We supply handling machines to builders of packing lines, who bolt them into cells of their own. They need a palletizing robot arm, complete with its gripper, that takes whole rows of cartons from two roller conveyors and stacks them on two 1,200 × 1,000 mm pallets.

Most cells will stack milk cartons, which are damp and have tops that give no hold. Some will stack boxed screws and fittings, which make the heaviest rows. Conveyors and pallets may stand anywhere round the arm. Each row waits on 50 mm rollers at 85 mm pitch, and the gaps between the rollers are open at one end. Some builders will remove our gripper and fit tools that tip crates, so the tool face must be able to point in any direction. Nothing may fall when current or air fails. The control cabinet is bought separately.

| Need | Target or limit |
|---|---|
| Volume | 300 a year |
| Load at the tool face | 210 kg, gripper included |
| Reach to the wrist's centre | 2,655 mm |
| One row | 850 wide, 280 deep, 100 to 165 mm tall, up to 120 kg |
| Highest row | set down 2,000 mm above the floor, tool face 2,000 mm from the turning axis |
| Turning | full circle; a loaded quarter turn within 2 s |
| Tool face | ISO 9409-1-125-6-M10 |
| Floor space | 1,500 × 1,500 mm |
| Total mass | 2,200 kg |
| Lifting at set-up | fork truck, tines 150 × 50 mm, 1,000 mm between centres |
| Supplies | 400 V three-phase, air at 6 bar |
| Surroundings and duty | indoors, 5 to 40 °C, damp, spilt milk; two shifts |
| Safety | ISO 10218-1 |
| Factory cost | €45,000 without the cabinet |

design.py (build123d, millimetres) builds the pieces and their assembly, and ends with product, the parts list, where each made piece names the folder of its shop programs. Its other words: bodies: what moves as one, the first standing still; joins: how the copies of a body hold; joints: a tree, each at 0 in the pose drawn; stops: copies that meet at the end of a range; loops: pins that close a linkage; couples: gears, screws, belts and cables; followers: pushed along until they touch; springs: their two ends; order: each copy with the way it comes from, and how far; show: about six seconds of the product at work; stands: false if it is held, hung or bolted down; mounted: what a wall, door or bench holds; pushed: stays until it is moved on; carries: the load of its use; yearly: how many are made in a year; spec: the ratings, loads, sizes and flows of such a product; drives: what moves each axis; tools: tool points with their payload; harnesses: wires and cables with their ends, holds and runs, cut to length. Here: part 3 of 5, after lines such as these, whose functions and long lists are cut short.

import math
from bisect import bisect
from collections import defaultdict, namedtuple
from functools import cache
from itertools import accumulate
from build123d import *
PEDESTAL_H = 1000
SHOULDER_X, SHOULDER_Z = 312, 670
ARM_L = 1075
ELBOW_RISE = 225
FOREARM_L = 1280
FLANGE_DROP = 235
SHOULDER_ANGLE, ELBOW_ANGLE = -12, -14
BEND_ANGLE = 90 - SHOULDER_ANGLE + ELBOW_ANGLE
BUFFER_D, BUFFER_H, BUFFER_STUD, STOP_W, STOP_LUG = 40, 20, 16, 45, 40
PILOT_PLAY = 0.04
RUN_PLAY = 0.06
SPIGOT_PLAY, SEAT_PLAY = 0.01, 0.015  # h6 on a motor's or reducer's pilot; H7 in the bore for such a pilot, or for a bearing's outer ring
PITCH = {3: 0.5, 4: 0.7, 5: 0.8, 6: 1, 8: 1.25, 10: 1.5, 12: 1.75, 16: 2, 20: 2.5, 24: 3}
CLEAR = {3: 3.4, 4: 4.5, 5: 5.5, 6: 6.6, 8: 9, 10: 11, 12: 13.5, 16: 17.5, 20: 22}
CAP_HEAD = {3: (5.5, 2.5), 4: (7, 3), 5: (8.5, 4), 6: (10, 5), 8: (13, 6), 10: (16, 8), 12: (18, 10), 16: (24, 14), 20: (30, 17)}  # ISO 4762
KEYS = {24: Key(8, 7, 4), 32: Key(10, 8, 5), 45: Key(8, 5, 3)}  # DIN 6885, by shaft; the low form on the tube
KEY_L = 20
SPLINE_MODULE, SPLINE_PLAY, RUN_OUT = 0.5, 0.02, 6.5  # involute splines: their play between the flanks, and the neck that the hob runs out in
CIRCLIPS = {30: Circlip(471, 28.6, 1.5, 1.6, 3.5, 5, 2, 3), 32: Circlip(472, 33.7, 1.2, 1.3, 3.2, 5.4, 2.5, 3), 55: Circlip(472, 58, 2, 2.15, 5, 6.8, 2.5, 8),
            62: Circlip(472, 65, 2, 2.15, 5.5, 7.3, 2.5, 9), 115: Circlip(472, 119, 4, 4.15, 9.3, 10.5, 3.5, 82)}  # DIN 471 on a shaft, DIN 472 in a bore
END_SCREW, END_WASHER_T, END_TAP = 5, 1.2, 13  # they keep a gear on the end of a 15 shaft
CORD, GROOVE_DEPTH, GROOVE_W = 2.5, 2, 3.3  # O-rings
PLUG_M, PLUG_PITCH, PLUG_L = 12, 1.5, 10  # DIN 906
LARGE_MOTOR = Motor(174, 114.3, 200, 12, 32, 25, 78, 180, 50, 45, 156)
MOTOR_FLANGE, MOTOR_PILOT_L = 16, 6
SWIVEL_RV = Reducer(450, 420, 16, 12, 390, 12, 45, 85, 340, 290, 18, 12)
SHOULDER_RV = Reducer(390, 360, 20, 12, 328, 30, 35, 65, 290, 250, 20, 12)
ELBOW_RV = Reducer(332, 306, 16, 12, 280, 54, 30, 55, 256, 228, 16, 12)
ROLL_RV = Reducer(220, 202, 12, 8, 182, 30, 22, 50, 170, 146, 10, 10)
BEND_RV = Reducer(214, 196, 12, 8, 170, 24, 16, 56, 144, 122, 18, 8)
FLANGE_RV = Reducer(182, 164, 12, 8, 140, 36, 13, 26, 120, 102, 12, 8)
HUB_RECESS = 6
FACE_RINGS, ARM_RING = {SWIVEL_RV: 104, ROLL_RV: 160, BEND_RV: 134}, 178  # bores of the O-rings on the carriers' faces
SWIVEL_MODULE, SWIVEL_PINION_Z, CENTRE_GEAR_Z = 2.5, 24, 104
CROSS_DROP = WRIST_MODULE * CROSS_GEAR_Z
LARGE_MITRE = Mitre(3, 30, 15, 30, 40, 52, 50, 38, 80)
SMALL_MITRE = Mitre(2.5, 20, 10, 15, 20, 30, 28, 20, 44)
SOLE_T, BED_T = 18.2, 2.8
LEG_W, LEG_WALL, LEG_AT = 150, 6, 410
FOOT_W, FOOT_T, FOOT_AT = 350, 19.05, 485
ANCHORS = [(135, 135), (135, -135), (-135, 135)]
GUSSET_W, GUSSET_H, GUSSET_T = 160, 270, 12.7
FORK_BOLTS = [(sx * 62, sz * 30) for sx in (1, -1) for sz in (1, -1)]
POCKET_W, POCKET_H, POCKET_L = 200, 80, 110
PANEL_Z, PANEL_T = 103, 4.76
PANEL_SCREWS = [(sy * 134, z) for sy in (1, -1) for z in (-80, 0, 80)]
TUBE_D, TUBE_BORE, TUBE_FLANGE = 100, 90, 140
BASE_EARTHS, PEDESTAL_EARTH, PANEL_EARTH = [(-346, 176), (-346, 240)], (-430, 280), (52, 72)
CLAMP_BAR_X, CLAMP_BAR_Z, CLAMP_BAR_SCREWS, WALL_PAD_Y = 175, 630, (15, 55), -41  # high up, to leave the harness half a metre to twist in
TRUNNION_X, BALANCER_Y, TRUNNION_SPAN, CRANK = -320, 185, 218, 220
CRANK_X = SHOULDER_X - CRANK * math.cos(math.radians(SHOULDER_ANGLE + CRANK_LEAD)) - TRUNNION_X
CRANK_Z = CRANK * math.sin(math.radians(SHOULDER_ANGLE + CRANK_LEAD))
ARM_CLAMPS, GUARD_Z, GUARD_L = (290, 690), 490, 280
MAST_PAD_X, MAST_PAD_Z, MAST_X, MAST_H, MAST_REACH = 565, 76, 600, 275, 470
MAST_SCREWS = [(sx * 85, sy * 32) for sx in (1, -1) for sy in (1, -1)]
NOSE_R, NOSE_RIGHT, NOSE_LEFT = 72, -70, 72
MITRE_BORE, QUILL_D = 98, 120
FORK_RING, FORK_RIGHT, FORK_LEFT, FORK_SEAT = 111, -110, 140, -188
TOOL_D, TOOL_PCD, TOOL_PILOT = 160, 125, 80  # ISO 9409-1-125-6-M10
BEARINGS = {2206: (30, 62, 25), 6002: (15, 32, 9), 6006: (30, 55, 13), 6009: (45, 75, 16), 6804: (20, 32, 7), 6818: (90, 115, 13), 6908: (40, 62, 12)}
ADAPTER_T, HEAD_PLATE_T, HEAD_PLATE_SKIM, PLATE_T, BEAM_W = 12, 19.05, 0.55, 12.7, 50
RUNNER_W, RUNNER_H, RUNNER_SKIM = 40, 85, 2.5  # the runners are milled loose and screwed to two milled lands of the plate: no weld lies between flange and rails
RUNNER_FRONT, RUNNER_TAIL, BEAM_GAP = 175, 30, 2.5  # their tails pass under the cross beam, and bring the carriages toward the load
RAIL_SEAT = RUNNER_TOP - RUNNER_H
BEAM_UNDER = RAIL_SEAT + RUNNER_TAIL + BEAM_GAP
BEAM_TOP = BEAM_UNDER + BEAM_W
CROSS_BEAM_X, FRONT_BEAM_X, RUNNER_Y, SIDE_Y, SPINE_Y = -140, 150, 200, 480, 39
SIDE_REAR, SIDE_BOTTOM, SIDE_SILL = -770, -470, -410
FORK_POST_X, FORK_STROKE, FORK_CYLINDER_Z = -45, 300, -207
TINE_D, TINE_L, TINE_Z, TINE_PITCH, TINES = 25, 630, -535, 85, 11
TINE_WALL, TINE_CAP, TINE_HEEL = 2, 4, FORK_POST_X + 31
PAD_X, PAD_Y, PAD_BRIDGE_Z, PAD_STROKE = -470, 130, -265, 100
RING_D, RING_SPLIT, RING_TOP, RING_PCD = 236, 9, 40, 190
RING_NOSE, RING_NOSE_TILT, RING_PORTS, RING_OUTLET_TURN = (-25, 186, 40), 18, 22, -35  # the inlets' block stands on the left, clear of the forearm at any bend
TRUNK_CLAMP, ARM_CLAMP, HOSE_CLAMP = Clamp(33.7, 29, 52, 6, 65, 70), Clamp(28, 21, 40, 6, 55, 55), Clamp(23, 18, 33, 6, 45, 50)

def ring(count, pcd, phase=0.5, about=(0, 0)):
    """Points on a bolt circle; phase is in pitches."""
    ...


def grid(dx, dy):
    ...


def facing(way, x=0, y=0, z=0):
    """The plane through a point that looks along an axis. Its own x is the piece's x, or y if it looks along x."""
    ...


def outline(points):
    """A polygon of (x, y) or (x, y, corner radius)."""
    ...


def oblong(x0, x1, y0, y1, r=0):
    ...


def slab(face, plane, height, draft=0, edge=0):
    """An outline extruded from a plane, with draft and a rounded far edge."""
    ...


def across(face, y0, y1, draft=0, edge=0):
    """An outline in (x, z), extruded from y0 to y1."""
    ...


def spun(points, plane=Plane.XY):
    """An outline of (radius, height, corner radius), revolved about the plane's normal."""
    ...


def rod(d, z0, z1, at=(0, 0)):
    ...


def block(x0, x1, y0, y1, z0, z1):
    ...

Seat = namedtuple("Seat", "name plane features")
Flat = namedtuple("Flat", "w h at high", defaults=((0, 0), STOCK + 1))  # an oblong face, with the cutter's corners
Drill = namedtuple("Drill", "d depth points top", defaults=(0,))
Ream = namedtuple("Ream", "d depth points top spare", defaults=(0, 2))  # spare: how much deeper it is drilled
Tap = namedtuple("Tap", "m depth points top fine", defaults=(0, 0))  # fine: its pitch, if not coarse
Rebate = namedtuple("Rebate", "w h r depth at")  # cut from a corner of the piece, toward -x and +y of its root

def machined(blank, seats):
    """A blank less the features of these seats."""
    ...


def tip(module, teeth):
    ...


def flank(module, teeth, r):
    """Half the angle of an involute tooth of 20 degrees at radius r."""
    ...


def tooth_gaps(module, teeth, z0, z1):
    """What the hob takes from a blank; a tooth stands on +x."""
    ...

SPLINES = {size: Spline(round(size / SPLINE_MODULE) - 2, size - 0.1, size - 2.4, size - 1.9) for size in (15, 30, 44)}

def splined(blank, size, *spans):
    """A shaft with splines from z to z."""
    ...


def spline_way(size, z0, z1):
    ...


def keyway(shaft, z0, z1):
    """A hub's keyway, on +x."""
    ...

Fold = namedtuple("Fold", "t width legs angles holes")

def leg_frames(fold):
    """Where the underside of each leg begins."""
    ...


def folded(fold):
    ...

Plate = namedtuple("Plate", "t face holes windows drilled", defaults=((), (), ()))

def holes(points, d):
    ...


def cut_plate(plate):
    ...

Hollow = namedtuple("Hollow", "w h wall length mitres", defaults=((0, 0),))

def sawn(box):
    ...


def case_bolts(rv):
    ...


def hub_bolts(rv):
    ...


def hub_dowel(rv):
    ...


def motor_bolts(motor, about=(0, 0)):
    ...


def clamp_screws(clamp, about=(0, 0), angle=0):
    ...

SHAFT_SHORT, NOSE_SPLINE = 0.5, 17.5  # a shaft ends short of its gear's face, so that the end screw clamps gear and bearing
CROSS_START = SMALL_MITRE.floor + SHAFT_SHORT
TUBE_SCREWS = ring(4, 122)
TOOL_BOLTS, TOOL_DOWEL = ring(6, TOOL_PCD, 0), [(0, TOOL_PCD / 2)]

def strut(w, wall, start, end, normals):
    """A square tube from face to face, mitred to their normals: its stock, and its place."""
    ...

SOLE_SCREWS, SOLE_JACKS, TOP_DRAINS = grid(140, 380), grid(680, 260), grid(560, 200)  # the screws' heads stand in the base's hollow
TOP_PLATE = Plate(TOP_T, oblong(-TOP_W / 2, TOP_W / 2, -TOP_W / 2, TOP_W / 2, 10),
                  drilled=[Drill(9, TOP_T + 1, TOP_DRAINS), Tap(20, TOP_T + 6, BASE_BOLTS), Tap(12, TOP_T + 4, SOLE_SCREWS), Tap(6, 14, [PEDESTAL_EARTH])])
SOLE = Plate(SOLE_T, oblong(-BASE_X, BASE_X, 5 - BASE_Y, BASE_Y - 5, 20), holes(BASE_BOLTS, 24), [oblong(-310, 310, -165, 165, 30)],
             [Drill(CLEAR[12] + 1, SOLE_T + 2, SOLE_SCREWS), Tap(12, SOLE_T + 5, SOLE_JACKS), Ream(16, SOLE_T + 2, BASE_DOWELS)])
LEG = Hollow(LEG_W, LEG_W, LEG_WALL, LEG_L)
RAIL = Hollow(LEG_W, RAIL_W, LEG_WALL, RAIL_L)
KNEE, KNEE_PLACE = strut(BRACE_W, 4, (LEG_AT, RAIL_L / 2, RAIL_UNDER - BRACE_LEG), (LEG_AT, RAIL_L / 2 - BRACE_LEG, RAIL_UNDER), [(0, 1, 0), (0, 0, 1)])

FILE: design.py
FOOT = Plate(FOOT_T, oblong(-FOOT_W / 2, FOOT_W / 2, -FOOT_W / 2, FOOT_W / 2, 10), holes([*ANCHORS, (LEG_AT - FOOT_AT, LEG_AT - FOOT_AT)], CLEAR[20]),
             drilled=[Tap(20, FOOT_T + 6, [(60, 60)])])  # the fourth hole vents the leg; the thread takes a levelling screw until the foot is grouted
GUSSET = Plate(GUSSET_T, outline([(12, 0), (GUSSET_W, 0), (GUSSET_W, 25), (25, GUSSET_H), (0, GUSSET_H), (0, 12)]))
FORK_FLANGE = Plate(12.7, oblong(-80, 80, -48, 48, 8), holes(FORK_BOLTS, CLEAR[12]))
FORK_ARM = Hollow(80, 50, 5, 200)
FORK_POCKET = Hollow(POCKET_W, POCKET_H, 6, POCKET_L)
MAST_FOOT = Plate(7.94, oblong(-102, 102, -46, 46, 8), holes(MAST_SCREWS, CLEAR[8]))
MAST_BASE = MAST_PAD_Z + MAST_FOOT.t
MAST_POST, MAST_BOOM = Hollow(40, 40, 3, MAST_H), Hollow(30, 20, 2, MAST_REACH + 20)
MAST_STAY, MAST_STAY_PLACE = strut(20, 2, (MAST_X + 20, 0, MAST_BASE + 65), (MAST_X + 300, 0, MAST_BASE + MAST_H), [(1, 0, 0), (0, 0, 1)])
MAST_GUSSET = Plate(7.94, outline([(0, 0), (60, 0), (60, 10), (10, 110), (0, 110)]))
MAST_TAB = Plate(9.53, oblong(-45, 25, -28, 28, 5), drilled=[Tap(6, 12, clamp_screws(HOSE_CLAMP, (8, 0), 90))])


def make_pedestal_top():
    return cut_plate(TOP_PLATE)


def make_sole_plate():
    return cut_plate(SOLE)


def sole_bed():
    return cut_plate(Plate(BED_T, SOLE.face, SOLE.holes + holes(SOLE_SCREWS, 16), SOLE.windows))


def make_pedestal_leg():
    return sawn(LEG)


def make_pedestal_rail():
    return sawn(RAIL)


def make_knee_brace():
    return sawn(KNEE)


def make_pedestal_foot():
    return cut_plate(FOOT)


def make_foot_gusset():
    return cut_plate(GUSSET)


def make_pocket_flange():
    return cut_plate(FORK_FLANGE)


def make_pocket_arm():
    return sawn(FORK_ARM)


def make_forklift_pocket():
    return sawn(FORK_POCKET)


def make_mast_foot():
    return cut_plate(MAST_FOOT)


def make_mast_post():
    return sawn(MAST_POST)


def make_mast_boom():
    return sawn(MAST_BOOM)


def make_mast_stay():
    return sawn(MAST_STAY)


def make_mast_gusset():
    return cut_plate(MAST_GUSSET)


def make_mast_tab():
    return cut_plate(MAST_TAB)


# ---------------------------------------------------------------- Panel, cable brackets and board

# On the panel, as seen from behind: to the robot's left, and down from its middle
POWER_SOCKET, SIGNAL_SOCKET, USER_SOCKET, AIR_INLET, BATTERY_AT, BOARD_AT, EARTH_AT = (92, -12), (36, -18), (-14, -45), (-14, -8), (-76, -34), (-84, 38), (92, 68)
Shell = namedtuple("Shell", "flange hood cut_out screws")  # heavy-duty rectangular connectors, 43 wide: sizes 24B and 10B
POWER_SHELL, SIGNAL_SHELL = Shell(140, 120, 112, grid(32, 130)), Shell(93, 73, 65, grid(32, 83))
BATTERY_SCREWS, SHELF_SCREWS = [(0, 31), (0, -31)], [(20, 46), (-20, 46)]
LOCK_WASHER_T, EARTH_NUT_H, RING_T = 0.7, 5.2, 1.2
BOARD_W, BOARD_H, BOARD_T, BOARD_STAND, BOARD_SCREWS = 62, 52, 1.6, 8, grid(52, 42)


def shifted(points, by):
    return [(x + by[0], y + by[1]) for x, y in points]


PANEL = Plate(PANEL_T, oblong(-146, 146, -92, 92, 8),
              [*holes(PANEL_SCREWS + SHELF_SCREWS + [EARTH_AT], CLEAR[6]), *holes([USER_SOCKET, AIR_INLET], 16.4)],
              [oblong(x - w, x + w, y - h, y + h, 2) for (x, y), w, h in ((POWER_SOCKET, 17.5, POWER_SHELL.cut_out / 2), (SIGNAL_SOCKET, 17.5, SIGNAL_SHELL.cut_out / 2), (BATTERY_AT, 36, 22))],
              [Tap(4, 7, shifted(POWER_SHELL.screws, POWER_SOCKET) + shifted(SIGNAL_SHELL.screws, SIGNAL_SOCKET) + shifted(BATTERY_SCREWS, BATTERY_AT)),
               Tap(3, 6.5, shifted(BOARD_SCREWS, BOARD_AT)), Tap(6, 8, [PANEL_EARTH])])
SHELF_CLAMP = 205
SHELF = Fold(3.04, 84, [22, SHELF_CLAMP + 20], [90], [(0, 9, 20, CLEAR[6]), (0, 9, -20, CLEAR[6]), *[(1, x, y, CLEAR[6]) for x, y in clamp_screws(TRUNK_CLAMP, (SHELF_CLAMP, 0), 90)]])
AXIS_CLAMP = 51  # the bar turns this clamp so that its screws look out between the wall and the swivel motor
CLAMP_BAR = Fold(7.94, 40, [108, AXIS_CLAMP + 37], [-60], [(0, x, 0, CLEAR[8]) for x in CLAMP_BAR_SCREWS])
CLAMP_BAR_SEAT = Seat("trunk clamp", Plane(leg_frames(CLAMP_BAR)[1] * Pos(AXIS_CLAMP, 0, CLAMP_BAR.t)), [Tap(6, 10.5, clamp_screws(TRUNK_CLAMP))])
GUARD_TOP, GUARD_LIP = 84, 22
GUARD = Fold(1.9, GUARD_L, [GUARD_LIP, 40, GUARD_TOP, 40, GUARD_LIP], [90, -90, -90, 90], [(leg, x, y, CLEAR[6]) for leg, x in ((0, 8.9), (4, 13.1)) for y in (110, -110)])
LOOP_CLAMP, LOOP_TURN = 60, 75
LOOP_BRACKET = Fold(3.04, 76, [36, LOOP_CLAMP + 24], [90], [(0, 14, 18, CLEAR[8]), (0, 14, -18, CLEAR[8]), *[(1, x, y, CLEAR[6]) for x, y in clamp_screws(ARM_CLAMP, (LOOP_CLAMP, 0), LOOP_TURN)]])
OUTLETS = [(34, 20), (34, -20)]
OUTLET_TAIL, FORK_CLAMP, MOUTH_CLAMP = 105, (35, -20), (140, 0)  # its tail holds the feeds of two motors, its nose the tool conduit
OUTLET_BRACKET = Fold(3.04, 76, [OUTLET_TAIL + 64, 56, MOUTH_CLAMP[0] + 20], [90, -90],
                      [*[(0, OUTLET_TAIL + x, 0, CLEAR[8]) for x in (12, 48)], *[(1, x, y, 16.4) for x, y in OUTLETS],
                       *[(0, x, y, CLEAR[6]) for x, y in clamp_screws(ARM_CLAMP, FORK_CLAMP)], *[(2, x, y, CLEAR[6]) for x, y in clamp_screws(HOSE_CLAMP, MOUTH_CLAMP, 90)]])


def make_connector_panel():
    return cut_plate(PANEL)


def make_cable_shelf():
    return folded(SHELF)


def make_clamp_bar():
    return machined(folded(CLAMP_BAR), [CLAMP_BAR_SEAT])


def make_cable_guard():
    return folded(GUARD)


def make_loop_bracket():
    return folded(LOOP_BRACKET)

def make_outlet_bracket():
    return folded(OUTLET_BRACKET)


def make_backup_board():
    return cut_plate(Plate(BOARD_T, oblong(-BOARD_W / 2, BOARD_W / 2, -BOARD_H / 2, BOARD_H / 2), holes(BOARD_SCREWS, 3.2)))


# ---------------------------------------------------------------- Gripper

CYLINDER_SCREWS, CYLINDER_COLLAR, CYLINDER_SHOULDER = grid(38, 38), 35, 30  # ISO 15552, 40 bore
CYLINDER_HOLES = [(0, 0, CYLINDER_COLLAR + 0.5)]
GUIDE_L, GUIDE_H, GUIDE_SCREWS, CARRIAGE_SCREWS = 480, 30, [(60 * k + 30, 0) for k in range(-4, 4)], grid(36, 32)  # profile rail, size 20
CARRIAGES, CARRIAGE_TAP = (45, -45), 6  # two on each rail share the load's moment
ROD_NUT_H, ROD_HOLE = 6, 14  # a nut on each side of a wide hole, so that the rod finds its own line
BEAM_FRONT, RUNNER_L = CROSS_BEAM_X + BEAM_W / 2, GUIDE_L
CARRIAGE_X = RUNNER_FRONT - (GUIDE_L + FORK_STROKE) / 2
FORK_BEAM_W, FORK_BEAM_H, LUG_T = 40, 50, 9.53
FORK_CYLINDER_X = FORK_POST_X - FORK_BEAM_W / 2 - LUG_T - ROD_NUT_H - CYLINDER_SHOULDER
SPINE_FRONT = FORK_CYLINDER_X + PLATE_T
RUNNER_X, PLATE_SCREW_XS = RUNNER_FRONT - RUNNER_L / 2, (-95, -40, 15, 70, 125)
PLATE_SCREWS = [(x, y) for x in PLATE_SCREW_XS for y in (RUNNER_Y, -RUNNER_Y)]  # the plate that carries all is screwed to the runners, so it has no weld and keeps its temper
STRINGER_Y, STRINGER_XS = RUNNER_Y + RUNNER_W / 2, (-67.5, -12.5, 42.5, 97.5)
RING_SCREWS = ring(4, RING_PCD)
HEAD_PLATE = Plate(HEAD_PLATE_T, oblong(CROSS_BEAM_X - 10, 150, 5 - STRINGER_Y, STRINGER_Y - 5, 12), [(0, 0, 40)], [oblong(-90, 95, y - 32, y + 32, 25) for y in (135, -135)],
                   [Drill(CLEAR[10], HEAD_PLATE_T + 1, TOOL_BOLTS + PLATE_SCREWS), Drill(CLEAR[6], HEAD_PLATE_T + 1, RING_SCREWS),
                    Ream(10, HEAD_PLATE_T + 1, [(x, -y) for x, y in TOOL_DOWEL])])
HEAD_PLATE_LANDS = Seat("runner lands", facing("-Z", z=HEAD_PLATE_SKIM), [Flat(410, 60, (0, y), HEAD_PLATE_SKIM + 1) for y in (RUNNER_Y + 5, -RUNNER_Y - 5)])
CROSS_BEAM, FRONT_BEAM = Hollow(BEAM_W, BEAM_W, 5, 2 * SIDE_Y), Hollow(30, 30, 4, 185)  # the second stands out from the right stringer, under the valve tray


def notch(x, box, depth):
    """The corners, from the right, of a notch in the edge y = 0 that fits over a box section."""
    return [(x + box.w / 2, 0), (x + box.w / 2, depth, 1.5 * box.wall), (x - box.w / 2, depth, 1.5 * box.wall), (x - box.w / 2, 0)]


# A stringer hooks over the cross beam. The welded frame hangs by two of them on the runners' sides, shimmed, through holes wide enough for its warp
STRINGER_H, STRINGER_HOLE = BEAM_W + 20, 13
STRINGER = Plate(PLATE_T, outline([*notch(CROSS_BEAM_X, CROSS_BEAM, BEAM_W), (CROSS_BEAM_X - 45, 0), (CROSS_BEAM_X - 45, STRINGER_H, 15), (-95, STRINGER_H, 40),
                                   (-20, BEAM_W + 2, 40), (RUNNER_FRONT, BEAM_W + 2, 10), (RUNNER_FRONT, 0, 10)]),
                 [(x, BEAM_W / 2, STRINGER_HOLE) for x in STRINGER_XS])
RUNNER_SIDE = Seat("stringer screws", facing("+Y", 0, RUNNER_W / 2, RUNNER_TAIL / 2), [Tap(10, RUNNER_W + 3, [(x - RUNNER_X, 0) for x in STRINGER_XS])])
RUNNER_SEATS = [Seat("plate seat", facing("+Z", z=RUNNER_H / 2), [Flat(RUNNER_L + 110, 60, high=RUNNER_SKIM + 1), Tap(10, 27, [(x - RUNNER_X, 0) for x in PLATE_SCREW_XS])]),
                Seat("rail seat and datum edge", facing("-Z", z=-RUNNER_H / 2), [Flat(RUNNER_L + 110, 60, (0, 20), RUNNER_SKIM + 1), Tap(5, 14, GUIDE_SCREWS)])]
RUNNER_STEP = Seat("tail", facing("-Y", y=-RUNNER_W / 2), [Rebate(BEAM_FRONT + BEAM_GAP - RUNNER_FRONT + RUNNER_L, RUNNER_H - RUNNER_TAIL, 12, RUNNER_W + 0.5,
                                                                  (BEAM_FRONT + BEAM_GAP - RUNNER_X, RUNNER_TAIL - RUNNER_H / 2))])
TIE_Z = -300  # a hole in the side frame takes the tie of the sensor's lead
SIDE_FRAME = Plate(PLATE_T, outline([(BEAM_FRONT + 6, BEAM_TOP + 6, 6), (-185, BEAM_TOP + 6, 10), (SIDE_REAR, -205, 10), (SIDE_REAR, SIDE_BOTTOM, 10), (BEAM_FRONT + 6, SIDE_BOTTOM, 10)]),
                   [(-160, TIE_Z, 12)], [outline([(-180, -74, 10), (PAD_X + 22, -155, 10), (PAD_X + 22, SIDE_SILL, 10), (-180, SIDE_SILL, 10)]),
                                         outline([(PAD_X - 22, -169, 10), (-670, -223, 30), (-728, -285, 30), (-728, SIDE_SILL, 10), (PAD_X - 22, SIDE_SILL, 10)])])
SPINE_KNEE, SPINE_TIP = Vector(-215, 0, -42), Vector(-630, 0, -165)
SPINE = Plate(PLATE_T, outline([(SPINE_FRONT, BEAM_UNDER), (BEAM_FRONT - BEAM_W, BEAM_UNDER), (BEAM_FRONT - BEAM_W, SPINE_KNEE.Z), (SPINE_KNEE.X, SPINE_KNEE.Z, 10), (SPINE_TIP.X, SPINE_TIP.Z, 10),
                                (SPINE_TIP.X, PAD_BRIDGE_Z, 10), (SPINE_FRONT, PAD_BRIDGE_Z, 10)]),
              windows=[outline([(-235, -98, 10), (-585, -202, 8), (-585, -240, 8), (-235, -240, 10)])])
DIAGONAL_Z = -228
DIAGONAL, DIAGONAL_PLACE = strut(40, 4, (-190, SPINE_Y + PLATE_T, DIAGONAL_Z), (-734, SIDE_Y, DIAGONAL_Z), [(0, 1, 0), (0, 1, 0)])
STOP_PLATE_H = 110
STOP_PLATE = Plate(PLATE_T, oblong(-SIDE_Y, SIDE_Y, 0, STOP_PLATE_H))  # it holds a rated row at the 9 m/s2 of an emergency stop
CORNER_BRACE, CORNER_BRACE_Z = Plate(PLATE_T, outline([(0, SIDE_Y - 190), (0, SIDE_Y - 130), (-60, SIDE_Y), (-90, SIDE_Y)])), SIDE_SILL - 16
STRIPPER_Z, CARTON_SENSOR = TINE_Z + TINE_D, (-380, 45)
STRIPPER = Plate(PLATE_T, oblong(-SIDE_Y, SIDE_Y, 0, 110), drilled=[Tap(18, PLATE_T + 3, [CARTON_SENSOR], fine=1)])
CYLINDER_PLATE = Plate(PLATE_T, oblong(-SPINE_Y, SPINE_Y, -45, 45), CYLINDER_HOLES, drilled=[Drill(CLEAR[6], PLATE_T + 1, CYLINDER_SCREWS)])
PAD_BRIDGE = Plate(PLATE_T, outline([(-20, -SIDE_Y), (20, -SIDE_Y), (42, -200), (42, 200), (20, SIDE_Y), (-20, SIDE_Y), (-42, 200), (-42, -200)]),
                   [(0, y, CYLINDER_COLLAR + 0.5) for y in (PAD_Y, -PAD_Y)],
                   drilled=[Drill(CLEAR[6], PLATE_T + 1, [p for y in (PAD_Y, -PAD_Y) for p in shifted(CYLINDER_SCREWS, (0, y))])])
PAD = Fold(3.04, 860, [45, 22, 110, 22, 45], [90, -90, -90, 90], [(2, 55, y, ROD_HOLE) for y in (PAD_Y, -PAD_Y)])  # its brims press the cartons
VALVE_AT, VALVE_SCREWS = (0, -330), grid(60, 130)
FEED_TIE_X = 190
TRAY_TIES = [*((CROSS_BEAM_X - 35, -275 - 40 * k) for k in range(4)), (FEED_TIE_X, VALVE_AT[1])]  # each loom, and the feed, is tied between two holes of the tray
VALVE_TRAY = Plate(6.35, oblong(CROSS_BEAM_X - 47, FEED_TIE_X + 12, -420, -240, 8), [(x, y + side, 8) for x, y in TRAY_TIES for side in (10, -10)],
                   [oblong(60, FRONT_BEAM_X - 25, -395, -265, 15)],
                   [Tap(5, 8.5, shifted(VALVE_SCREWS, VALVE_AT))])
TIE_RAIL_AT, TIE_BAR_X = 80, 26  # it lies across the spines' slope, with a bar for each loom that crosses them
TIE_RAIL = Plate(6.35, oblong(-TIE_BAR_X - 6, TIE_BAR_X + 6, -115, SPINE_Y + PLATE_T, 6), windows=[oblong(6 - TIE_BAR_X, TIE_BAR_X - 6, -103, SPINE_Y, 6)])
HOSE_CLAMP_AT, HOSE_SCREWS = 140, [(-10, 0), (-28, 0)]
HOSE_BRACKET = Plate(4.76, outline([(-38, -12, 6), (HOSE_CLAMP_AT - 40, -12, 30), (HOSE_CLAMP_AT - 12, -26, 10), (HOSE_CLAMP_AT + 14, -26, 6),
                                    (HOSE_CLAMP_AT + 14, 26, 6), (HOSE_CLAMP_AT - 12, 26, 10), (HOSE_CLAMP_AT - 40, 12, 30), (-38, 12, 6)]),
                     holes(HOSE_SCREWS + clamp_screws(HOSE_CLAMP, (HOSE_CLAMP_AT, 0), 90), CLEAR[6]))
SADDLE_SCREWS = [p for x in CARRIAGES for p in shifted(CARRIAGE_SCREWS, (x, 0))]
SADDLE_REACH = FORK_POST_X - FORK_BEAM_W / 2 - CARRIAGE_X
SADDLE, SADDLE_T = Plate(15.88, outline([(-72, -28, 6), (SADDLE_REACH, -28), (SADDLE_REACH, 28), (-72, 28, 6)])), 14.5
SADDLE_FACE = Seat("carriage seat", facing("+Z", z=SADDLE_T), [Flat(190, 180, high=2.4), Drill(CLEAR[5], SADDLE_T + 0.5, SADDLE_SCREWS)])
SADDLE_UNDER = RAIL_SEAT - GUIDE_H - SADDLE_T
SADDLE_GUSSET_T = 7.94
# Two flat posts close the ends of beam and tine bar, and a gusset under each saddle closes round the beam.
# So no section can rack under the load's 380 N m a side, with which the posts bend by 57 MPa
COMB_W, POST_W, POST_TOP, FORK_BEAM_Z, TINE_BAR_Z = 2 * (SIDE_Y - 10), 50, -110, RAIL_SEAT - 46.5, TINE_Z + 4
FORK_BEAM, TINE_BAR = Hollow(FORK_BEAM_W, FORK_BEAM_H, 4, COMB_W), Hollow(BEAM_W, BEAM_W, 4, COMB_W)
POST_SIDE = [(POST_W / 2 + 5, TINE_BAR_Z - 30, 10), (POST_W / 2 + 5, TINE_BAR_Z + 30, 60), (POST_W / 2, TINE_BAR_Z + 80, 60), (POST_W / 2, POST_TOP, 20)]
FORK_POST = Plate(15.88, outline(POST_SIDE + [(-x, z, r) for x, z, r in POST_SIDE[::-1]]))
GUSSET_NOTCH = FORK_BEAM_Z - FORK_BEAM_H / 2 - SADDLE_UNDER
SADDLE_GUSSET = Plate(SADDLE_GUSSET_T, outline([*notch(FORK_POST_X - CARRIAGE_X, FORK_BEAM, GUSSET_NOTCH), (-70, 0), (-70, -10), (40, -62, 60),
                                               (SADDLE_REACH + 54, -62, 25), (SADDLE_REACH + 54, 0)]))
LUG_TOP = FORK_BEAM_Z + 15 - FORK_CYLINDER_Z
FORK_LUG = Plate(LUG_T, outline([(-45, LUG_TOP), (-22, -22, 8), (22, -22, 8), (45, LUG_TOP)]), [(0, 0, ROD_HOLE)])
TINE_YS = [TINE_PITCH * (k - TINES // 2) for k in range(TINES)]  # each tine is welded at its heel only, where it doesn't bend
TINE_HOLES = Seat("tine holes", Plane((TINE_BAR.w / 2, TINE_BAR_Z - TINE_Z, TINE_BAR.length / 2), (0, 0, 1), (1, 0, 0)), [Drill(TINE_D, TINE_BAR.w + 1, [(y, 0) for y in TINE_YS])])


def make_gripper_plate():
    return machined(cut_plate(HEAD_PLATE), [HEAD_PLATE_LANDS])


def make_cross_beam():
    return sawn(CROSS_BEAM)


def make_front_beam():
    return sawn(FRONT_BEAM)


def make_runner():
    return machined(block(-RUNNER_L / 2, RUNNER_L / 2, -RUNNER_W / 2, RUNNER_W / 2, -RUNNER_H / 2 - RUNNER_SKIM, RUNNER_H / 2 + RUNNER_SKIM), [*RUNNER_SEATS, RUNNER_STEP, RUNNER_SIDE])


def make_stringer():
    return cut_plate(STRINGER)


def make_side_frame():
    return cut_plate(SIDE_FRAME)


def make_spine():
    return cut_plate(SPINE)


def make_diagonal():
    return sawn(DIAGONAL)


def make_stop_plate():
    return cut_plate(STOP_PLATE)


def make_corner_brace():
    return cut_plate(CORNER_BRACE)


def make_stripper_plate():
    return cut_plate(STRIPPER)


def make_cylinder_plate():
    return cut_plate(CYLINDER_PLATE)


def make_pad_bridge():
    return cut_plate(PAD_BRIDGE)


def make_pressure_pad():
    return folded(PAD)


def make_valve_tray():
    return cut_plate(VALVE_TRAY)


def make_tie_rail():
    return cut_plate(TIE_RAIL)


def make_hose_bracket():
    return cut_plate(HOSE_BRACKET)


def make_fork_saddle():
    return machined(cut_plate(SADDLE), [SADDLE_FACE])


def make_fork_beam():
    return sawn(FORK_BEAM)


def make_fork_lug():
    return cut_plate(FORK_LUG)


def make_fork_post():
    return cut_plate(FORK_POST)


def make_saddle_gusset():
    return cut_plate(SADDLE_GUSSET)


def make_tine_bar():
    return machined(sawn(TINE_BAR), [TINE_HOLES])


def make_tine():
    return sleeve(TINE_D - 2 * TINE_WALL, TINE_D, 0, TINE_L - TINE_CAP)


# ---------------------------------------------------------------- Bought parts

def shaped(solids, less=()):
    """A bought part from plain solids."""
    with BuildPart() as part:
        add(solids)
        if less:
            add(less, mode=Mode.SUBTRACT)
    return part.part


def hexagon(flats, z0, z1):
    return slab(outline(ring(6, flats / math.cos(math.pi / 6), 0)), Plane.XY.offset(z0), z1 - z0)


def sleeve(bore, d, z0, z1):
    return spun([(bore / 2, z0), (d / 2, z0), (d / 2, z1), (bore / 2, z1)])


def cap_screw(m, length):
    d, key = CAP_HEAD[m]
    body = spun([(0, -length), (m / 2 - 0.6, -length), (m / 2, 0.6 - length), (m / 2, 0), (d / 2, 0), (d / 2, 0.9 * m), (d / 2 - 0.1 * m, m), (0, m)])
    return shaped([body], [hexagon(key, 0.45 * m, m + 1)])


def nut(m, flats, height):
    return shaped([hexagon(flats, 0, height)], [rod(m, -1, height + 1)])


def lock_nut():
    return shaped([hexagon(10, 0, 5.2), rod(9.4, 0, 7)], [rod(6, -1, 8)])


def set_screw():
    return shaped([spun([(0, -10), (2.4, -10), (3, -9.4), (3, 0), (0, 0)])], [hexagon(3, -3.9, 1)])


def dowel(d, length):
    return spun([(0, 0), (d / 2 - 1, 0), (d / 2, 1), (d / 2, length - 1), (d / 2 - 1, length), (0, length)])


def parallel_key(shaft, length=KEY_L):
    """Along x, standing on z = 0."""
    w = KEYS[shaft].width
    return shaped([slab(oblong(-length / 2, length / 2, -w / 2, w / 2, w / 2), Plane.XY, KEYS[shaft].height)])


def key_place(shaft, z):
    return Plane((shaft / 2 - KEYS[shaft].sunk, 0, z), (0, 0, 1), (1, 0, 0)).location


def race(number):
    bore, d, _ = BEARINGS[number]
    return (bore + 0.32 * (d - bore)) / 2


def raceway(number, play=0):
    """The groove in the inner ring, by which the balls hold the two rings together."""
    bore, d, w = BEARINGS[number]
    shoulder_r = race(number) + play
    return [(shoulder_r - 0.07 * (d - bore) * deep, w / 2 + side * (0.2 * w - play)) for side in (-1, 1) for deep in (0, 1)[::-side]]


def inner_ring(number):
    bore, _, w = BEARINGS[number]
    r, s = bore / 2, race(number)
    return spun([(r + 0.3, 0), (s, 0), *raceway(number), (s, w), (r + 0.3, w), (r, w - 0.3), (r, 0.3)])


def outer_ring(number):
    """With its balls and seals."""
    bore, d, w = BEARINGS[number]
    balls = raceway(number, 0.03)
    r, s, land = d / 2, balls[0][0], d / 2 - 0.14 * (d - bore)
    return spun([(s, 0.5), (land, 0.5), (land, 0), (r - 0.3, 0), (r, 0.3), (r, w - 0.3), (r - 0.3, w), (land, w), (land, w - 0.5), (s, w - 0.5), *balls[::-1]])


def o_ring(pilot):
    with BuildPart() as part:
        Torus(pilot / 2 - GROOVE_DEPTH + CORD / 2, CORD / 2)
    return part.part


def face_ring(bore):
    return o_ring(bore + 2 * GROOVE_DEPTH)


def groove(pilot, z):
    return sleeve(pilot - 2 * GROOVE_DEPTH, pilot + 0.5, z - GROOVE_W / 2, z + GROOVE_W / 2)


def lip_seal(bore, d, w):
    section = [(-0.01, 0.25), (0.3, 0.25), (0.4, 0.75), (0.7, 0.75), (0.7, 0), (1, 0), (1, 1), (0.15, 1)]
    return spun([((bore + (d - bore) * r) / 2, w * z) for r, z in section])


def circlip(size):
    """As it sits in its groove: it thins toward the two lugs on +x."""
    clip = CIRCLIPS[size]
    seat, out = clip.groove / 2, 1 if clip.standard == 471 else -1
    circles = [Face(Wire.make_circle(seat)), Pos(-0.2 * out * clip.back, 0) * Face(Wire.make_circle(seat + 0.8 * out * clip.back))][::out]
    lugs = sleeve(*sorted((clip.groove, clip.groove + 2 * out * clip.lug)), 0, clip.t) & block(0, size, -3.2 * clip.eye, 3.2 * clip.eye, 0, clip.t)
    eye_y = 2.1 * clip.eye
    eye_x = math.sqrt((seat + out * clip.lug / 2) ** 2 - eye_y ** 2)
    return shaped([slab(circles[1] - circles[0], Plane.XY, clip.t), lugs],
                  [block(0, size, -clip.eye, clip.eye, -1, clip.t + 1), *[rod(clip.eye, -1, clip.t + 1, (eye_x, y)) for y in (eye_y, -eye_y)]])


def buffer():
    r = BUFFER_D / 2
    return spun([(0, -BUFFER_STUD), (4, -BUFFER_STUD), (4, 0), (r, 0), (r, BUFFER_H, 4), (0, BUFFER_H)])


def octagon(motor, z0, z1):
    """The motor's frame, with its corners cut back for the flange screws."""
    half = motor.square / 2
    corner = (motor.pcd / 2 - CAP_HEAD[motor.m][0] / 2 - 3) * math.sqrt(2) - half
    quarter = [(half, corner), (corner, half)]
    points = [(x * c - y * s, x * s + y * c, 4) for c, s in ((1, 0), (0, 1), (-1, 0), (0, -1)) for x, y in quarter]
    return slab(outline(points), Plane.XY.offset(z0), z1 - z0)


def journal(motor):
    return motor.shaft + 8


def power_socket(motor):
    return facing("+X", motor.square / 2 + 18, 0, 28 - motor.stator)


def encoder_socket(motor):
    return facing("+X", motor.cap_d / 2 + 10, 0, -motor.stator - motor.brake - 16)


@cache
def motor_stator(motor):
    half, socket, plug = motor.square / 2, power_socket(motor).location, 26 if motor is LARGE_MOTOR else 16
    return shaped([slab(oblong(-half, half, -half, half, 10), Plane.XY, -MOTOR_FLANGE), octagon(motor, -motor.stator, -MOTOR_FLANGE),
                   rod(motor.pilot - SPIGOT_PLAY, 0, MOTOR_PILOT_L), socket * block(-plug, plug, -plug, plug, -20, -12), socket * rod(1.5 * plug, -14, 0)],
                  [rod(0.56 * motor.square, 20 - motor.stator, -26), rod(journal(motor) + RUN_PLAY, -motor.stator - 1, 10), groove(motor.pilot, 3),
                   *[rod(CLEAR[motor.m], -MOTOR_FLANGE - 1, 1, at) for at in motor_bolts(motor)]])


@cache
def motor_rotor(motor):
    """With its shaft, magnets and key."""
    length = motor.reach - motor.collar
    return shaped([rod(journal(motor), -motor.stator - motor.brake - 10, motor.collar), rod(0.56 * motor.square - 1.5, 20.2 - motor.stator, -26.2),
                   rod(motor.shaft - 0.02, 0, motor.reach), key_place(motor.shaft, motor.collar + length / 2) * parallel_key(motor.shaft, 40)],
                  [rod(8, motor.reach - 20, motor.reach + 1)])


@cache
def motor_brake(motor):
    rear = -motor.stator - motor.brake
    return shaped([octagon(motor, rear, -motor.stator - 2), rod(motor.cap_d - 4, rear, -motor.stator)], [rod(journal(motor) + 1, rear - 1, 0)])


@cache
def motor_encoder(motor):
    front, r = -motor.stator - motor.brake, motor.cap_d / 2
    rear = front - motor.cap
    cap = spun([(0, rear), (0.58 * r, rear, 5), (0.64 * r, rear + 13), (r - 3, rear + 13, 8), (r, front), (0, front)])
    rib = across(outline([(0.5 * r, rear + 14), (0.5 * r, rear + 2), (0.66 * r, rear + 2), (r - 9, rear + 14)]), -2.5, 2.5)
    ribs = [Rot(0, 0, 22.5 + 45 * k) * rib for k in range(8)]
    return shaped([cap, *ribs, encoder_socket(motor).location * rod(16, -18, 0)], [rod(journal(motor) + 1, front - 12, front + 1), *[rod(11, rear, rear + 22, at) for at in ring(4, 1.66 * r)]])


def disc_zone(rv):
    """The outline between case and carrier: the main bearings, and between them the discs in their ring of pins."""
    r, bulge, length = rv.hub / 2, (rv.body - rv.hub) / 5, rv.back + rv.front
    return [(r, 0.25 * length - rv.back), (r + bulge, 0.25 * length - rv.back), (r + bulge, 0.65 * length - rv.back), (r, 0.65 * length - rv.back)]


def seal_levels(rv):
    return (-7, rv.flange + 8) if rv is BEND_RV else (-7,)


def reducer_case(rv):
    pilot, nose = (rv.body - SPIGOT_PLAY) / 2, rv.front - HUB_RECESS - 2
    collar = pilot if rv is BEND_RV else (rv.pcd - CAP_HEAD[rv.m][0]) / 2 - 2
    inside = [(r + 0.05, z + dz) for (r, z), dz in zip(disc_zone(rv), (-0.05, -0.05, 0.05, 0.05))]
    case = [spun([(inside[0][0], -rv.back), (pilot - 1, -rv.back), (pilot, 1 - rv.back), (pilot, 0), (rv.od / 2, 0), (rv.od / 2, rv.flange), (collar, rv.flange),
                  (collar, nose - 1), (collar - 1, nose), (inside[0][0], nose), *inside[::-1]])]
    less = [*[groove(rv.body, z) for z in seal_levels(rv)], *[rod(CLEAR[rv.m], -1, rv.flange + 1, at) for at in case_bolts(rv)]]
    if rv is BEND_RV:  # its back carries the input's tail bearing
        case.append(sleeve(30 + RUN_PLAY, rv.hub + 4, -rv.back, 5 - rv.back))
        less += [rod(18, -rv.back - 1, 6 - rv.back, at) for at in hub_bolts(rv)]
    return shaped(case, less)


HUB_GRIP = {ROLL_RV: 63, BEND_RV: 58}  # carriers that are bolted through from behind
INPUT_D = {SWIVEL_RV: 136, SHOULDER_RV: 56, ELBOW_RV: 56, ROLL_RV: 66, BEND_RV: 40, FLANGE_RV: 24}


def input_end(rv):
    return {ROLL_RV: rv.front - 8, BEND_RV: rv.front - NOSE_RIGHT - LARGE_MITRE.mount}.get(rv, rv.front - 22)


def input_bearing(rv, play=0):
    """The bearing that carries a hollow input in the carrier."""
    return rod(INPUT_D[rv] + 16 + 2 * play, -play, 12 + play)


def reducer_carrier(rv):
    r, rear = (rv.hub - PILOT_PLAY) / 2, 6 - rv.back if rv is BEND_RV else -rv.back
    carrier = [spun([(0, rear), (r, rear), *[(s - PILOT_PLAY / 2, z) for s, z in disc_zone(rv)], (r, rv.front - 1), (r - 1, rv.front), (0, rv.front)])]
    less = [rod(INPUT_D[rv] + RUN_PLAY, rear - 1, input_end(rv) + 0.1)]
    if rv in HUB_GRIP:
        carrier.append(rod((QUILL_D if rv is ROLL_RV else MITRE_BORE) - PILOT_PLAY, rv.front, rv.front + 5))
        less += [rod(54, input_end(rv) - 2 * (rv is BEND_RV), rv.front + 6), *[rod(CLEAR[rv.hub_m], rear, rv.front + 1, at) for at in hub_bolts(rv)],
                 *[rod(CAP_HEAD[rv.hub_m][0] + 1.5, rear - 1, rv.front - HUB_GRIP[rv], at) for at in hub_bolts(rv)]]
    else:
        less += [rod(rv.hub_m, rv.front - 2.2 * rv.hub_m, rv.front + 1, at) for at in hub_bolts(rv)]
    pin = 6 if rv in (ROLL_RV, BEND_RV, FLANGE_RV) else 10
    less.append(rod(pin, rv.front - 1.2 * pin, rv.front + 1, hub_dowel(rv)[0]))
    if rv is FLANGE_RV:
        less.append(rod(38, rear - 1, rear + 13))
    if rv in FACE_RINGS:
        less.append(sleeve(FACE_RINGS[rv] + CORD - GROOVE_W, FACE_RINGS[rv] + CORD + GROOVE_W, rv.front - GROOVE_DEPTH, rv.front + 1))
    if rv in (SWIVEL_RV, ROLL_RV):
        less.append(input_bearing(rv, 0.05))
    if rv in (SHOULDER_RV, ELBOW_RV):
        less.append(rod(18, 0, rv.front + 1))
    if rv is SWIVEL_RV:
        less += [rod(TUBE_D, 0, rv.front + 1), *[rod(6, rv.front - 15, rv.front + 1, at) for at in TUBE_SCREWS]]
    return shaped(carrier, less)


def coaxial_input(rv, motor_face):
    """The input gear, bored and keyed for the motor's shaft, to which a screw draws it."""
    rear, floor = motor_face + LARGE_MOTOR.collar + 3, motor_face + LARGE_MOTOR.reach
    return shaped([rod(INPUT_D[rv], rear, input_end(rv))], [rod(LARGE_MOTOR.shaft, rear - 1, floor), keyway(LARGE_MOTOR.shaft, rear - 1, floor), rod(CLEAR[8], rear, rv.front)])


def centre_gear():
    wheel = rod(tip(SWIVEL_MODULE, CENTRE_GEAR_Z), -60, -35)
    return shaped([wheel, input_bearing(SWIVEL_RV), rod(INPUT_D[SWIVEL_RV], -40, input_end(SWIVEL_RV))], [tooth_gaps(SWIVEL_MODULE, CENTRE_GEAR_Z, -61, -34), rod(TUBE_D + 6, -61, SWIVEL_RV.front)])


def roll_input():
    return shaped([rod(INPUT_D[ROLL_RV], -ROLL_RV.back, input_end(ROLL_RV)), input_bearing(ROLL_RV)], [spline_way(44, -ROLL_RV.back - 1, ROLL_RV.front)])


def bend_input():
    end = input_end(BEND_RV)
    teeth = (end + RUN_OUT, end + 26)
    return splined(shaped([rod(30, -BEND_RV.back, 0), rod(INPUT_D[BEND_RV], 5.1 - BEND_RV.back, end), rod(SPLINES[30].neck, end, teeth[1]), rod(SPLINES[30].tip, *teeth)]), 30, teeth)


FLANGE_INPUT_TIP = FORK_SEAT + CROSS_DROP + CROSS_START


def flange_input():
    shoulder, teeth = FORK_SEAT + CROSS_DROP + SMALL_MITRE.mount, (FLANGE_INPUT_TIP, FLANGE_INPUT_TIP + NOSE_SPLINE)
    return splined(shaped([rod(INPUT_D[FLANGE_RV], shoulder, input_end(FLANGE_RV)), rod(SPLINES[15].neck, teeth[0], shoulder), rod(SPLINES[15].tip, *teeth)],
                          [rod(END_SCREW, FLANGE_INPUT_TIP - 1, FLANGE_INPUT_TIP + END_TAP)]), 15, teeth)


SET_SCREW = facing("-X", -SPLINES[30].tip / 2 - 10, 0, LARGE_MITRE.back + 8)


def mitre_gear(gear):
    """A stock mitre gear: its apex on the origin, its hub toward +z, a tooth on +x."""
    m, cone, virtual, half = gear.module, gear.module * gear.teeth / math.sqrt(2), gear.teeth * math.sqrt(2), math.sqrt(0.5)
    toe = 1 - gear.face / cone
    on_heel = lambda rise, side: Vector((cone + rise) * half, side, (cone - rise) * half)
    side = [(rise, (cone + rise) * flank(m, virtual, cone + rise) - 0.05) for rise in (-1.6 * m, -0.5 * m, 0.25 * m, m)]
    heel = [on_heel(rise, -w) for rise, w in side] + [on_heel(rise, w) for rise, w in side[::-1]]
    tooth = Solid.make_loft([Wire.make_polygon([p * 0.99 for p in heel]), Wire.make_polygon([p * (toe + 0.01) for p in heel])], True)
    root, under = on_heel(-1.25 * m, 0), on_heel(-2.2 * m, 0)
    nose = gear.nose / 2
    body = spun([(0, gear.floor), (min(under.X * toe, root.X * toe - 2), gear.floor), (root.X * toe, root.Z * toe), (root.X, root.Z), (root.X + root.Z - gear.back, gear.back),
                 (gear.hub / 2, gear.back), (gear.hub / 2, gear.mount - 3), (nose, gear.mount - 3), (nose, gear.mount), (0, gear.mount)])
    less = [spline_way(gear.bore, 0, gear.mount + 1)]
    if gear is LARGE_MITRE:  # ordered with a set screw's thread, and counterbored for the inner shaft's bearing and its circlip
        less += [rod(32 + SEAT_PLAY, 0, SMALL_MITRE.mount + BEARINGS[6002][2]), rod(CIRCLIPS[32].groove, SMALL_MITRE.mount - CIRCLIPS[32].width, SMALL_MITRE.mount),
                 SET_SCREW.location * rod(6, -12, 1)]
    return shaped([body, *[Rot(0, 0, 360 * k / gear.teeth) * tooth for k in range(gear.teeth)]], less)


GREASE_NIPPLE_D = 6  # thread, major diameter
GREASE_NIPPLE_DEEP = 5.5  # length of the thread
GREASE_NIPPLE_AF = 7  # hexagon, across flats
GREASE_NIPPLE_BODY = 3  # height of the hexagon
GREASE_NIPPLE_ANGLE = 0  # the head's lean from the thread's axis
GREASE_NIPPLE_Z = 3  # height at which the head's axis leaves the thread's
GREASE_NIPPLE_OUT = 0  # along the head's axis to its foot
GREASE_NIPPLE_HEAD = 6.5  # diameter of the head's bead, which the coupler grips


def grease_nipple():
    lean = math.radians(GREASE_NIPPLE_ANGLE)
    along = (math.sin(lean), 0, math.cos(lean))
    with BuildPart() as nipple:
        Cylinder(GREASE_NIPPLE_D / 2, GREASE_NIPPLE_DEEP, align=(Align.CENTER, Align.CENTER, Align.MAX))
        chamfer(nipple.edges().group_by(Axis.Z)[0], 0.6)
        with BuildSketch():
            RegularPolygon(GREASE_NIPPLE_AF / 2, 6, major_radius=False, rotation=30)  # a flat faces +x
        extrude(amount=GREASE_NIPPLE_BODY)
        with BuildSketch(Plane(origin=(0, 0, GREASE_NIPPLE_Z), x_dir=(along[2], 0, -along[0]), z_dir=(0, -1, 0))):  # half the head
            f = GREASE_NIPPLE_OUT
            Polygon((0, 0), (3, 0), (3, f), (2.45, f + 1.4), (2.45, f + 2.8), (GREASE_NIPPLE_HEAD / 2, f + 3.8), (GREASE_NIPPLE_HEAD / 2, f + 4.9), (1.6, f + 7.5), (0, f + 7.5), align=None)
        revolve(axis=Axis((0, 0, GREASE_NIPPLE_Z), along))
        with Locations(Plane(origin=(0, 0, GREASE_NIPPLE_Z), x_dir=(along[2], 0, -along[0]), z_dir=along).offset(GREASE_NIPPLE_OUT + 7.5)):
            Cylinder(1, 1, mode=Mode.SUBTRACT)
            with Locations((0, 0, -0.9)):
                Sphere(0.9)  # the ball that closes it
        with Locations((0, 0, -GREASE_NIPPLE_DEEP)):
            Cylinder(1.25, GREASE_NIPPLE_DEEP + GREASE_NIPPLE_Z, align=(Align.CENTER, Align.CENTER, Align.MIN), mode=Mode.SUBTRACT)
    return nipple.part


def cable_clamp(clamp):
    """On z = 0, with the cable along y. Its two halves are drawn as one"""
    half = clamp.span / 2 + 9
    return shaped([slab(oblong(-half, half, -15, 15, 4), Plane.XY, 2 * clamp.rise)],
                  [facing("+Y", z=clamp.rise).location * rod(clamp.bore, -20, 20), *[rod(CLEAR[clamp.m], -1, 2 * clamp.rise + 1, at) for at in clamp_screws(clamp)]])


def panel_socket(shell):
    tiers = [(21.5, shell.flange / 2, 4), (21.5, shell.hood / 2, 22), (17, shell.cut_out / 2 - 0.5, -12)]
    return shaped([slab(oblong(-a, a, -b, b, 3), Plane.XY, height) for a, b, height in tiers], [rod(CLEAR[4], -1, 5, at) for at in shell.screws])


def hood_exit(shell):
    return 0, shell.hood / 2 + 22, 68


def hood(shell):
    return shaped([slab(oblong(-21.5, 21.5, -shell.hood / 2, shell.hood / 2, 6), Plane.XY.offset(22), 72, edge=5), facing("+Y", *hood_exit(shell)).location * rod(34, -30, 0)])


def bulkhead(d):
    """A union or connector that a nut holds in a panel; its flange bears on z = 0."""
    return shaped([hexagon(20, 0, 5), rod(d, 0, 16), rod(16, -18, 0)])


def battery_box():
    return shaped([slab(oblong(-40, 40, -36, 36, 4), Plane.XY, 4), slab(oblong(-37, 37, -24, 24, 4), Plane.XY, 16, edge=3), slab(oblong(-35.5, 35.5, -21.5, 21.5, 3), Plane.XY, -30)],
                  [rod(CLEAR[4], -1, 5, at) for at in BATTERY_SCREWS])


def grease_plug():
    return shaped([rod(PLUG_M, -PLUG_L, 0)], [hexagon(6, -5, 1)])


def tube_plug(box, shank=12):
    """Its head bears on z = 0."""
    a, b = box.w / 2, box.h / 2
    return shaped([slab(oblong(-a, a, -b, b, 1.5 * box.wall), Plane.XY, 4, edge=2), slab(oblong(box.wall - a, a - box.wall, box.wall - b, b - box.wall, 0.5 * box.wall), Plane.XY, -shank)])


def tine_plug():
    """Its ribs, which grip bores from 20 to 22, are drawn pressed flat"""
    r = TINE_D / 2
    return spun([(0, -12), (r - TINE_WALL, -12), (r - TINE_WALL, 0), (r, 0), (r, TINE_CAP, 3.5), (0, TINE_CAP)])


def anchor():
    """Its length in the floor is left off"""
    return shaped([hexagon(30, 3, 15.5), rod(37, 0, 3), rod(20, -FOOT_T, 0)])


def cylinder_ports(stroke):
    """The mouths of its two elbow fittings, which look to the rear."""
    return [(-10, 44, -32), (10, 44, -104 - stroke)]


def cylinder_switches(stroke):
    """Where the leads leave its two end switches."""
    return [(10, 31, -52), (-10, 31, -52 - stroke)]


def cylinder_body(stroke):
    rear = -105 - stroke
    caps = [slab(oblong(-27, 27, -27, 27, 6), Plane.XY.offset(z), 33) for z in (-33, rear)]
    elbows = [piece for x, y, z in cylinder_ports(stroke) for piece in (block(x - 6, x + 6, 25, y + 6, z + 10, z + 22), rod(11, z, z + 12, (x, y)))]
    switches = [block(x - 3, x + 3, 22, y, z - 14, z + 14) for x, y, z in cylinder_switches(stroke)]
    return shaped([*caps, slab(oblong(-25, 25, -25, 25, 10), Plane.XY, rear), rod(CYLINDER_COLLAR - 0.1, 0, 21), *elbows, *switches],
                  [rod(40, rear + 40, -40), rod(16 + RUN_PLAY, -41, 22), *[rod(6, -16, 1, at) for at in CYLINDER_SCREWS]])


def cylinder_rod(stroke):
    return shaped([rod(40 - RUN_PLAY, -65 - stroke, -40 - stroke), rod(16, -45 - stroke, CYLINDER_SHOULDER), rod(12, 0, CYLINDER_SHOULDER + 24)])


def rail_section(play, length):
    half = [(10 + play, -play), (10 + play, 6 + play), (7.3 + play, 9), (10 + play, 12 - play), (10 + play, 17.5 + play)]
    return slab(outline(half + [(-y, z) for y, z in half[::-1]]), facing("+X", -length / 2), length)


def guide_rail():
    return shaped([rail_section(0, GUIDE_L)], [hole for at in GUIDE_SCREWS for hole in (rod(6, -1, 10, at), rod(9.5, 9, 19, at))])


def guide_carriage():
    return shaped([block(-25, 25, -22, 22, 4.6, GUIDE_H), block(-38.7, 38.7, -21, 21, 5, GUIDE_H - 1)],
                  [rail_section(0.04, 100), *[rod(5, GUIDE_H - CARRIAGE_TAP, GUIDE_H + 1, at) for at in CARRIAGE_SCREWS]])


VALVE_PORTS = [(-50, y, 20) for y in (45, 27, 9, -9, -27, -45)]
VALVE_SIGNAL, VALVE_AIR = (52, 18, 24), (52, -18, 24)
VALVE_INPUTS = [(-58, y, 56) for y in (39, 13, -13, -39)]


def valve_block():
    spigots = [facing("+X", *at).location * rod(13, *((0, 10) if at[0] < 0 else (-10, 0))) for at in (*VALVE_PORTS, *VALVE_INPUTS, VALVE_SIGNAL, VALVE_AIR)]
    stations = [piece for y in (-13, 13, 39) for piece in (block(-22, 72, y - 12, y + 12, 38, 56), block(-22, 55, y - 11, y + 11, 56, 90), *[rod(7, 56, 61, (64, y + v)) for v in (6, -6)])]
    return shaped([slab(oblong(-42, 42, -74, 74, 4), Plane.XY, 6), block(-42, 42, -56, 56, 0, 38), block(-50, -24, -54, 54, 38, 72),
                   block(-22, 55, -50, -28, 38, 72), *stations, *spigots],
                  [rod(CLEAR[5], -1, 7, at) for at in VALVE_SCREWS])


RING_SET_SCREWS = [Plane(Rot(0, 0, turn) * facing("+X", FLANGE_RV.od / 2 + 10, 0, RING_TOP).location) for turn in (-45, -135)]

RING_BLOCK = Pos(*RING_NOSE) * Rot(0, -RING_NOSE_TILT, 0) * facing("+Y").location
RING_INLETS = [Plane(RING_BLOCK * facing("+X", 10, side * RING_PORTS / 2, -14).location) for side in (1, -1)]  # bus, air
RING_OUTLETS = [Plane(Rot(0, 0, RING_OUTLET_TURN) * facing("+X", RING_D / 2 + 12, side * RING_PORTS / 2, RING_SPLIT - 11).location) for side in (-1, 1)]


def ring_gap(play):
    """The outline between the distributor's rotor and stator, with its seals and slip rings."""
    return [(RING_D / 2, RING_SPLIT + play), (96 + play, RING_SPLIT + play), (96 + play, 14 - play), (104 + play, 14 - play), (104 + play, 22 + play)]


def distributor_rotor():
    bore = (TOOL_D + 1) / 2
    body = spun([(bore, -ADAPTER_T), (RING_D / 2, -ADAPTER_T), *ring_gap(0), (bore + 1, 22), (bore, 21)])
    return shaped([body, *[port.location * rod(13, -16, 0) for port in RING_OUTLETS]], [rod(6, -ADAPTER_T - 1, 14 - ADAPTER_T, at) for at in RING_SCREWS])


def distributor_stator():
    bore = (FLANGE_RV.od + 0.2) / 2
    body = spun([*ring_gap(0.5), (bore, 22.5), (bore, RING_TOP - 1), (bore + 1, RING_TOP), (bore + 9, RING_TOP), (bore + 9, 32), (RING_D / 2, 30, 5)])
    nose = RING_BLOCK * slab(oblong(-38, 0, -20, 19, 5), Plane.XY, -26), block(-54, -24, 105, RING_NOSE[1] - 20, RING_SPLIT + 4, 28)
    lugs = [seat.location * block(-10, 10, -8, 6, -9.5, 0) for seat in RING_SET_SCREWS]
    return shaped([body, *nose, *lugs, *[port.location * rod(13, -12, 0) for port in RING_INLETS]],
                  [*[seat.location * rod(6, -12, 1) for seat in RING_SET_SCREWS], *[RING_BLOCK * rod(6, -14, 1, at) for at in HOSE_SCREWS]])


SENSOR_L = 55


def carton_sensor():
    """Its window on z = 0."""
    return shaped([rod(18, 0, SENSOR_L - 10), rod(12, 0, SENSOR_L)])


REGULATOR_Z, REGULATOR_SCREWS = 640, [(30, 45), (-30, 45)]
REGULATOR_PAD = Plate(12.7, oblong(-50, 50, 10, 70, 5), drilled=[Tap(6, 15, REGULATOR_SCREWS)])


def make_regulator_pad():
    return cut_plate(REGULATOR_PAD)


AIR_PORT, AIR_AXIS, DUMP_SOCKET = 98, 42, (72, 72, 60)


def filter_regulator():
    """Its bracket on z = 0, y up. The air passes along x: lockable shut-off valve, filter regulator, soft-start and dump valve."""
    upright = lambda x: facing("+Y", x, 0, AIR_AXIS).location
    x, y, z = DUMP_SOCKET
    valves = [block(-AIR_PORT, AIR_PORT, -14, 14, 28, 56), *[block(side * x - 24, side * x + 24, -30, 30, 12, 72) for side in (1, -1)], *[upright(side * x) * rod(20, -75, 0) for side in (1, -1)]]
    knob, coil_ = [upright(-x) * rod(40, 0, 48), block(-x - 4, 4 - x, 48, 66, 18, 66)], [block(x - 15, x + 15, 30, 88, 22, z - 8), rod(12, z - 10, z, (x, y))]
    padlock = facing("+X", -x, 57, 56).location * rod(8, -5, 5)
    return shaped([block(-42, 42, -10, 58, 0, 4), block(-45, 45, -30, 30, 4, 76), upright(0) * rod(56, -135, 0), upright(0) * rod(42, 0, 92), rod(48, 70, 98), *valves, *knob, *coil_],
                  [padlock, *[rod(CLEAR[6], -1, 5, at) for at in REGULATOR_SCREWS]])


# ---------------------------------------------------------------- Frames of the links, in the pose

FLOOR = Rot(0, 0, 180)
BASE = FLOOR * Pos(0, 0, PEDESTAL_H)
HEAD = BASE
ARM = HEAD * Pos(SHOULDER_X, 0, SHOULDER_Z) * Rot(0, SHOULDER_ANGLE, 0)
ELBOW = ARM * Pos(0, 0, ARM_L) * Rot(0, -ELBOW_ANGLE, 0)
FOREARM = ELBOW * Pos(0, 0, ELBOW_RISE)
WRIST = FOREARM * Pos(FOREARM_L, 0, 0)
FORK = WRIST * Rot(0, BEND_ANGLE - 90, 0)
TOOL = FORK * Pos(0, 0, -FLANGE_DROP)
CAN = HEAD * Pos(TRUNNION_X, BALANCER_Y, SHOULDER_Z) * Rot(0, -math.degrees(math.atan2(CRANK_Z, CRANK_X)), 0)
OVER = Rot(180, 0, 0)


def point(frame, x=0, y=0, z=0):
    return [round(v, 4) for v in (frame * Pos(x, y, z)).position]


def way(frame, x=0, y=0, z=1):
    return [round(v, 6) for v in ((frame * Pos(x, y, z)).position - frame.position).normalized()]


def on(frame, seat):
    return frame * getattr(seat, "plane", seat).location


def axes(frame, origin, x, z):
    return frame * Plane(origin, x, z).location


def up(z):
    return Pos(0, 0, z)


# ---------------------------------------------------------------- Order of assembly
# Each step names its copies, and notes their places, bodies and joins.

PLACES, BODIES, JOINS, BOUGHT = defaultdict(list), defaultdict(list, base=[]), [], {}


def last(piece, back=0):
    return f"{piece}-{len(PLACES[piece]) - back}"


def put(piece, body, places, come=None, travel=120, **joins):
    """Copies of a piece. They come from their own +z, from their -z (come=-1) or from a given way."""
    places, names = places if isinstance(places, list) else [places], []
    for place in places:
        PLACES[piece].append(place)
        names.append(last(piece))
        JOINS.extend([names[-1], other, kind] for kind, others in joins.items() for other in ([others] if isinstance(others, str) else others))
    BODIES[body] += names
    return {"put": names, "from": come if isinstance(come, list) else way(places[0], z=come or 1), "travel": travel}


def via(step, frame, *moves):
    """The same step, brought to its start by further moves; they are listed from there outward."""
    first = [round(v * step["travel"], 4) for v in step["from"]]
    return {"put": step["put"], "path": [first, *([round(v * math.hypot(*move), 4) for v in way(frame, *move)] for move in moves)]}


def together(*steps):
    return {**steps[0], "put": [name for step in steps for name in step["put"]]}


def group(name, steps, come, travel):
    return [{"group": name, "steps": [{"put": steps[0]["put"]}, *steps[1:]]}, {"put": ["@" + name], "from": come, "travel": travel}]


def thread(m, points, z0, z1, male=False, pitch=None):
    return [{"male": male, "d": m, "pitch": pitch or PITCH[m], "from": [x, y, z0], "to": [x, y, z1]} for x, y in points]


def buy(piece, name, finish, grams=None, material="steel", **more):
    BOUGHT[piece] = {"bought": name, "finish": finish, **({"grams": grams, "material": material} if grams else {}), **more}
    return piece


def screws(m, length, body, frame, points):
    """Class 12.9, set with a thread locker that also seals those which reach into grease. In aluminium they get the torque of class 8.8: M8 23 N m, M10 46, M12 80."""
    piece = buy(f"Screw M{m}x{length}", f"ISO4762 M{m}x{length}", "blackened steel")
    return put(piece, body, [frame * Pos(*at) for at in points], travel=length + 4)


def screws_round(m, length, body, frame, points):
    """Screws round a tube or neck: each half comes from its own side."""
    return [via(screws(m, length, body, frame, [at for at in points if at[1] * side > 0]), frame, (0, 400 * side, 0)) for side in (1, -1)]


WASHERS = {10: (10.5, 20, 2), 12: (13, 24, 2.5), 20: (21, 37, 3)}  # ISO 7089, 300 HV


def washers(m, body, frame, points):
    return put(buy(f"Washer M{m}", f"ISO7089 M{m}", "zinc steel"), body, [frame * Pos(*at) for at in points], travel=20)


def washer(m):
    bore, d, t = WASHERS[m]
    return sleeve(bore, d, 0, t)


def nuts(body, frame, points):
    return put(buy("Lock nut M6", "ISO7040 M6", "zinc steel"), body, [frame * Pos(*at) * OVER for at in points], travel=12)
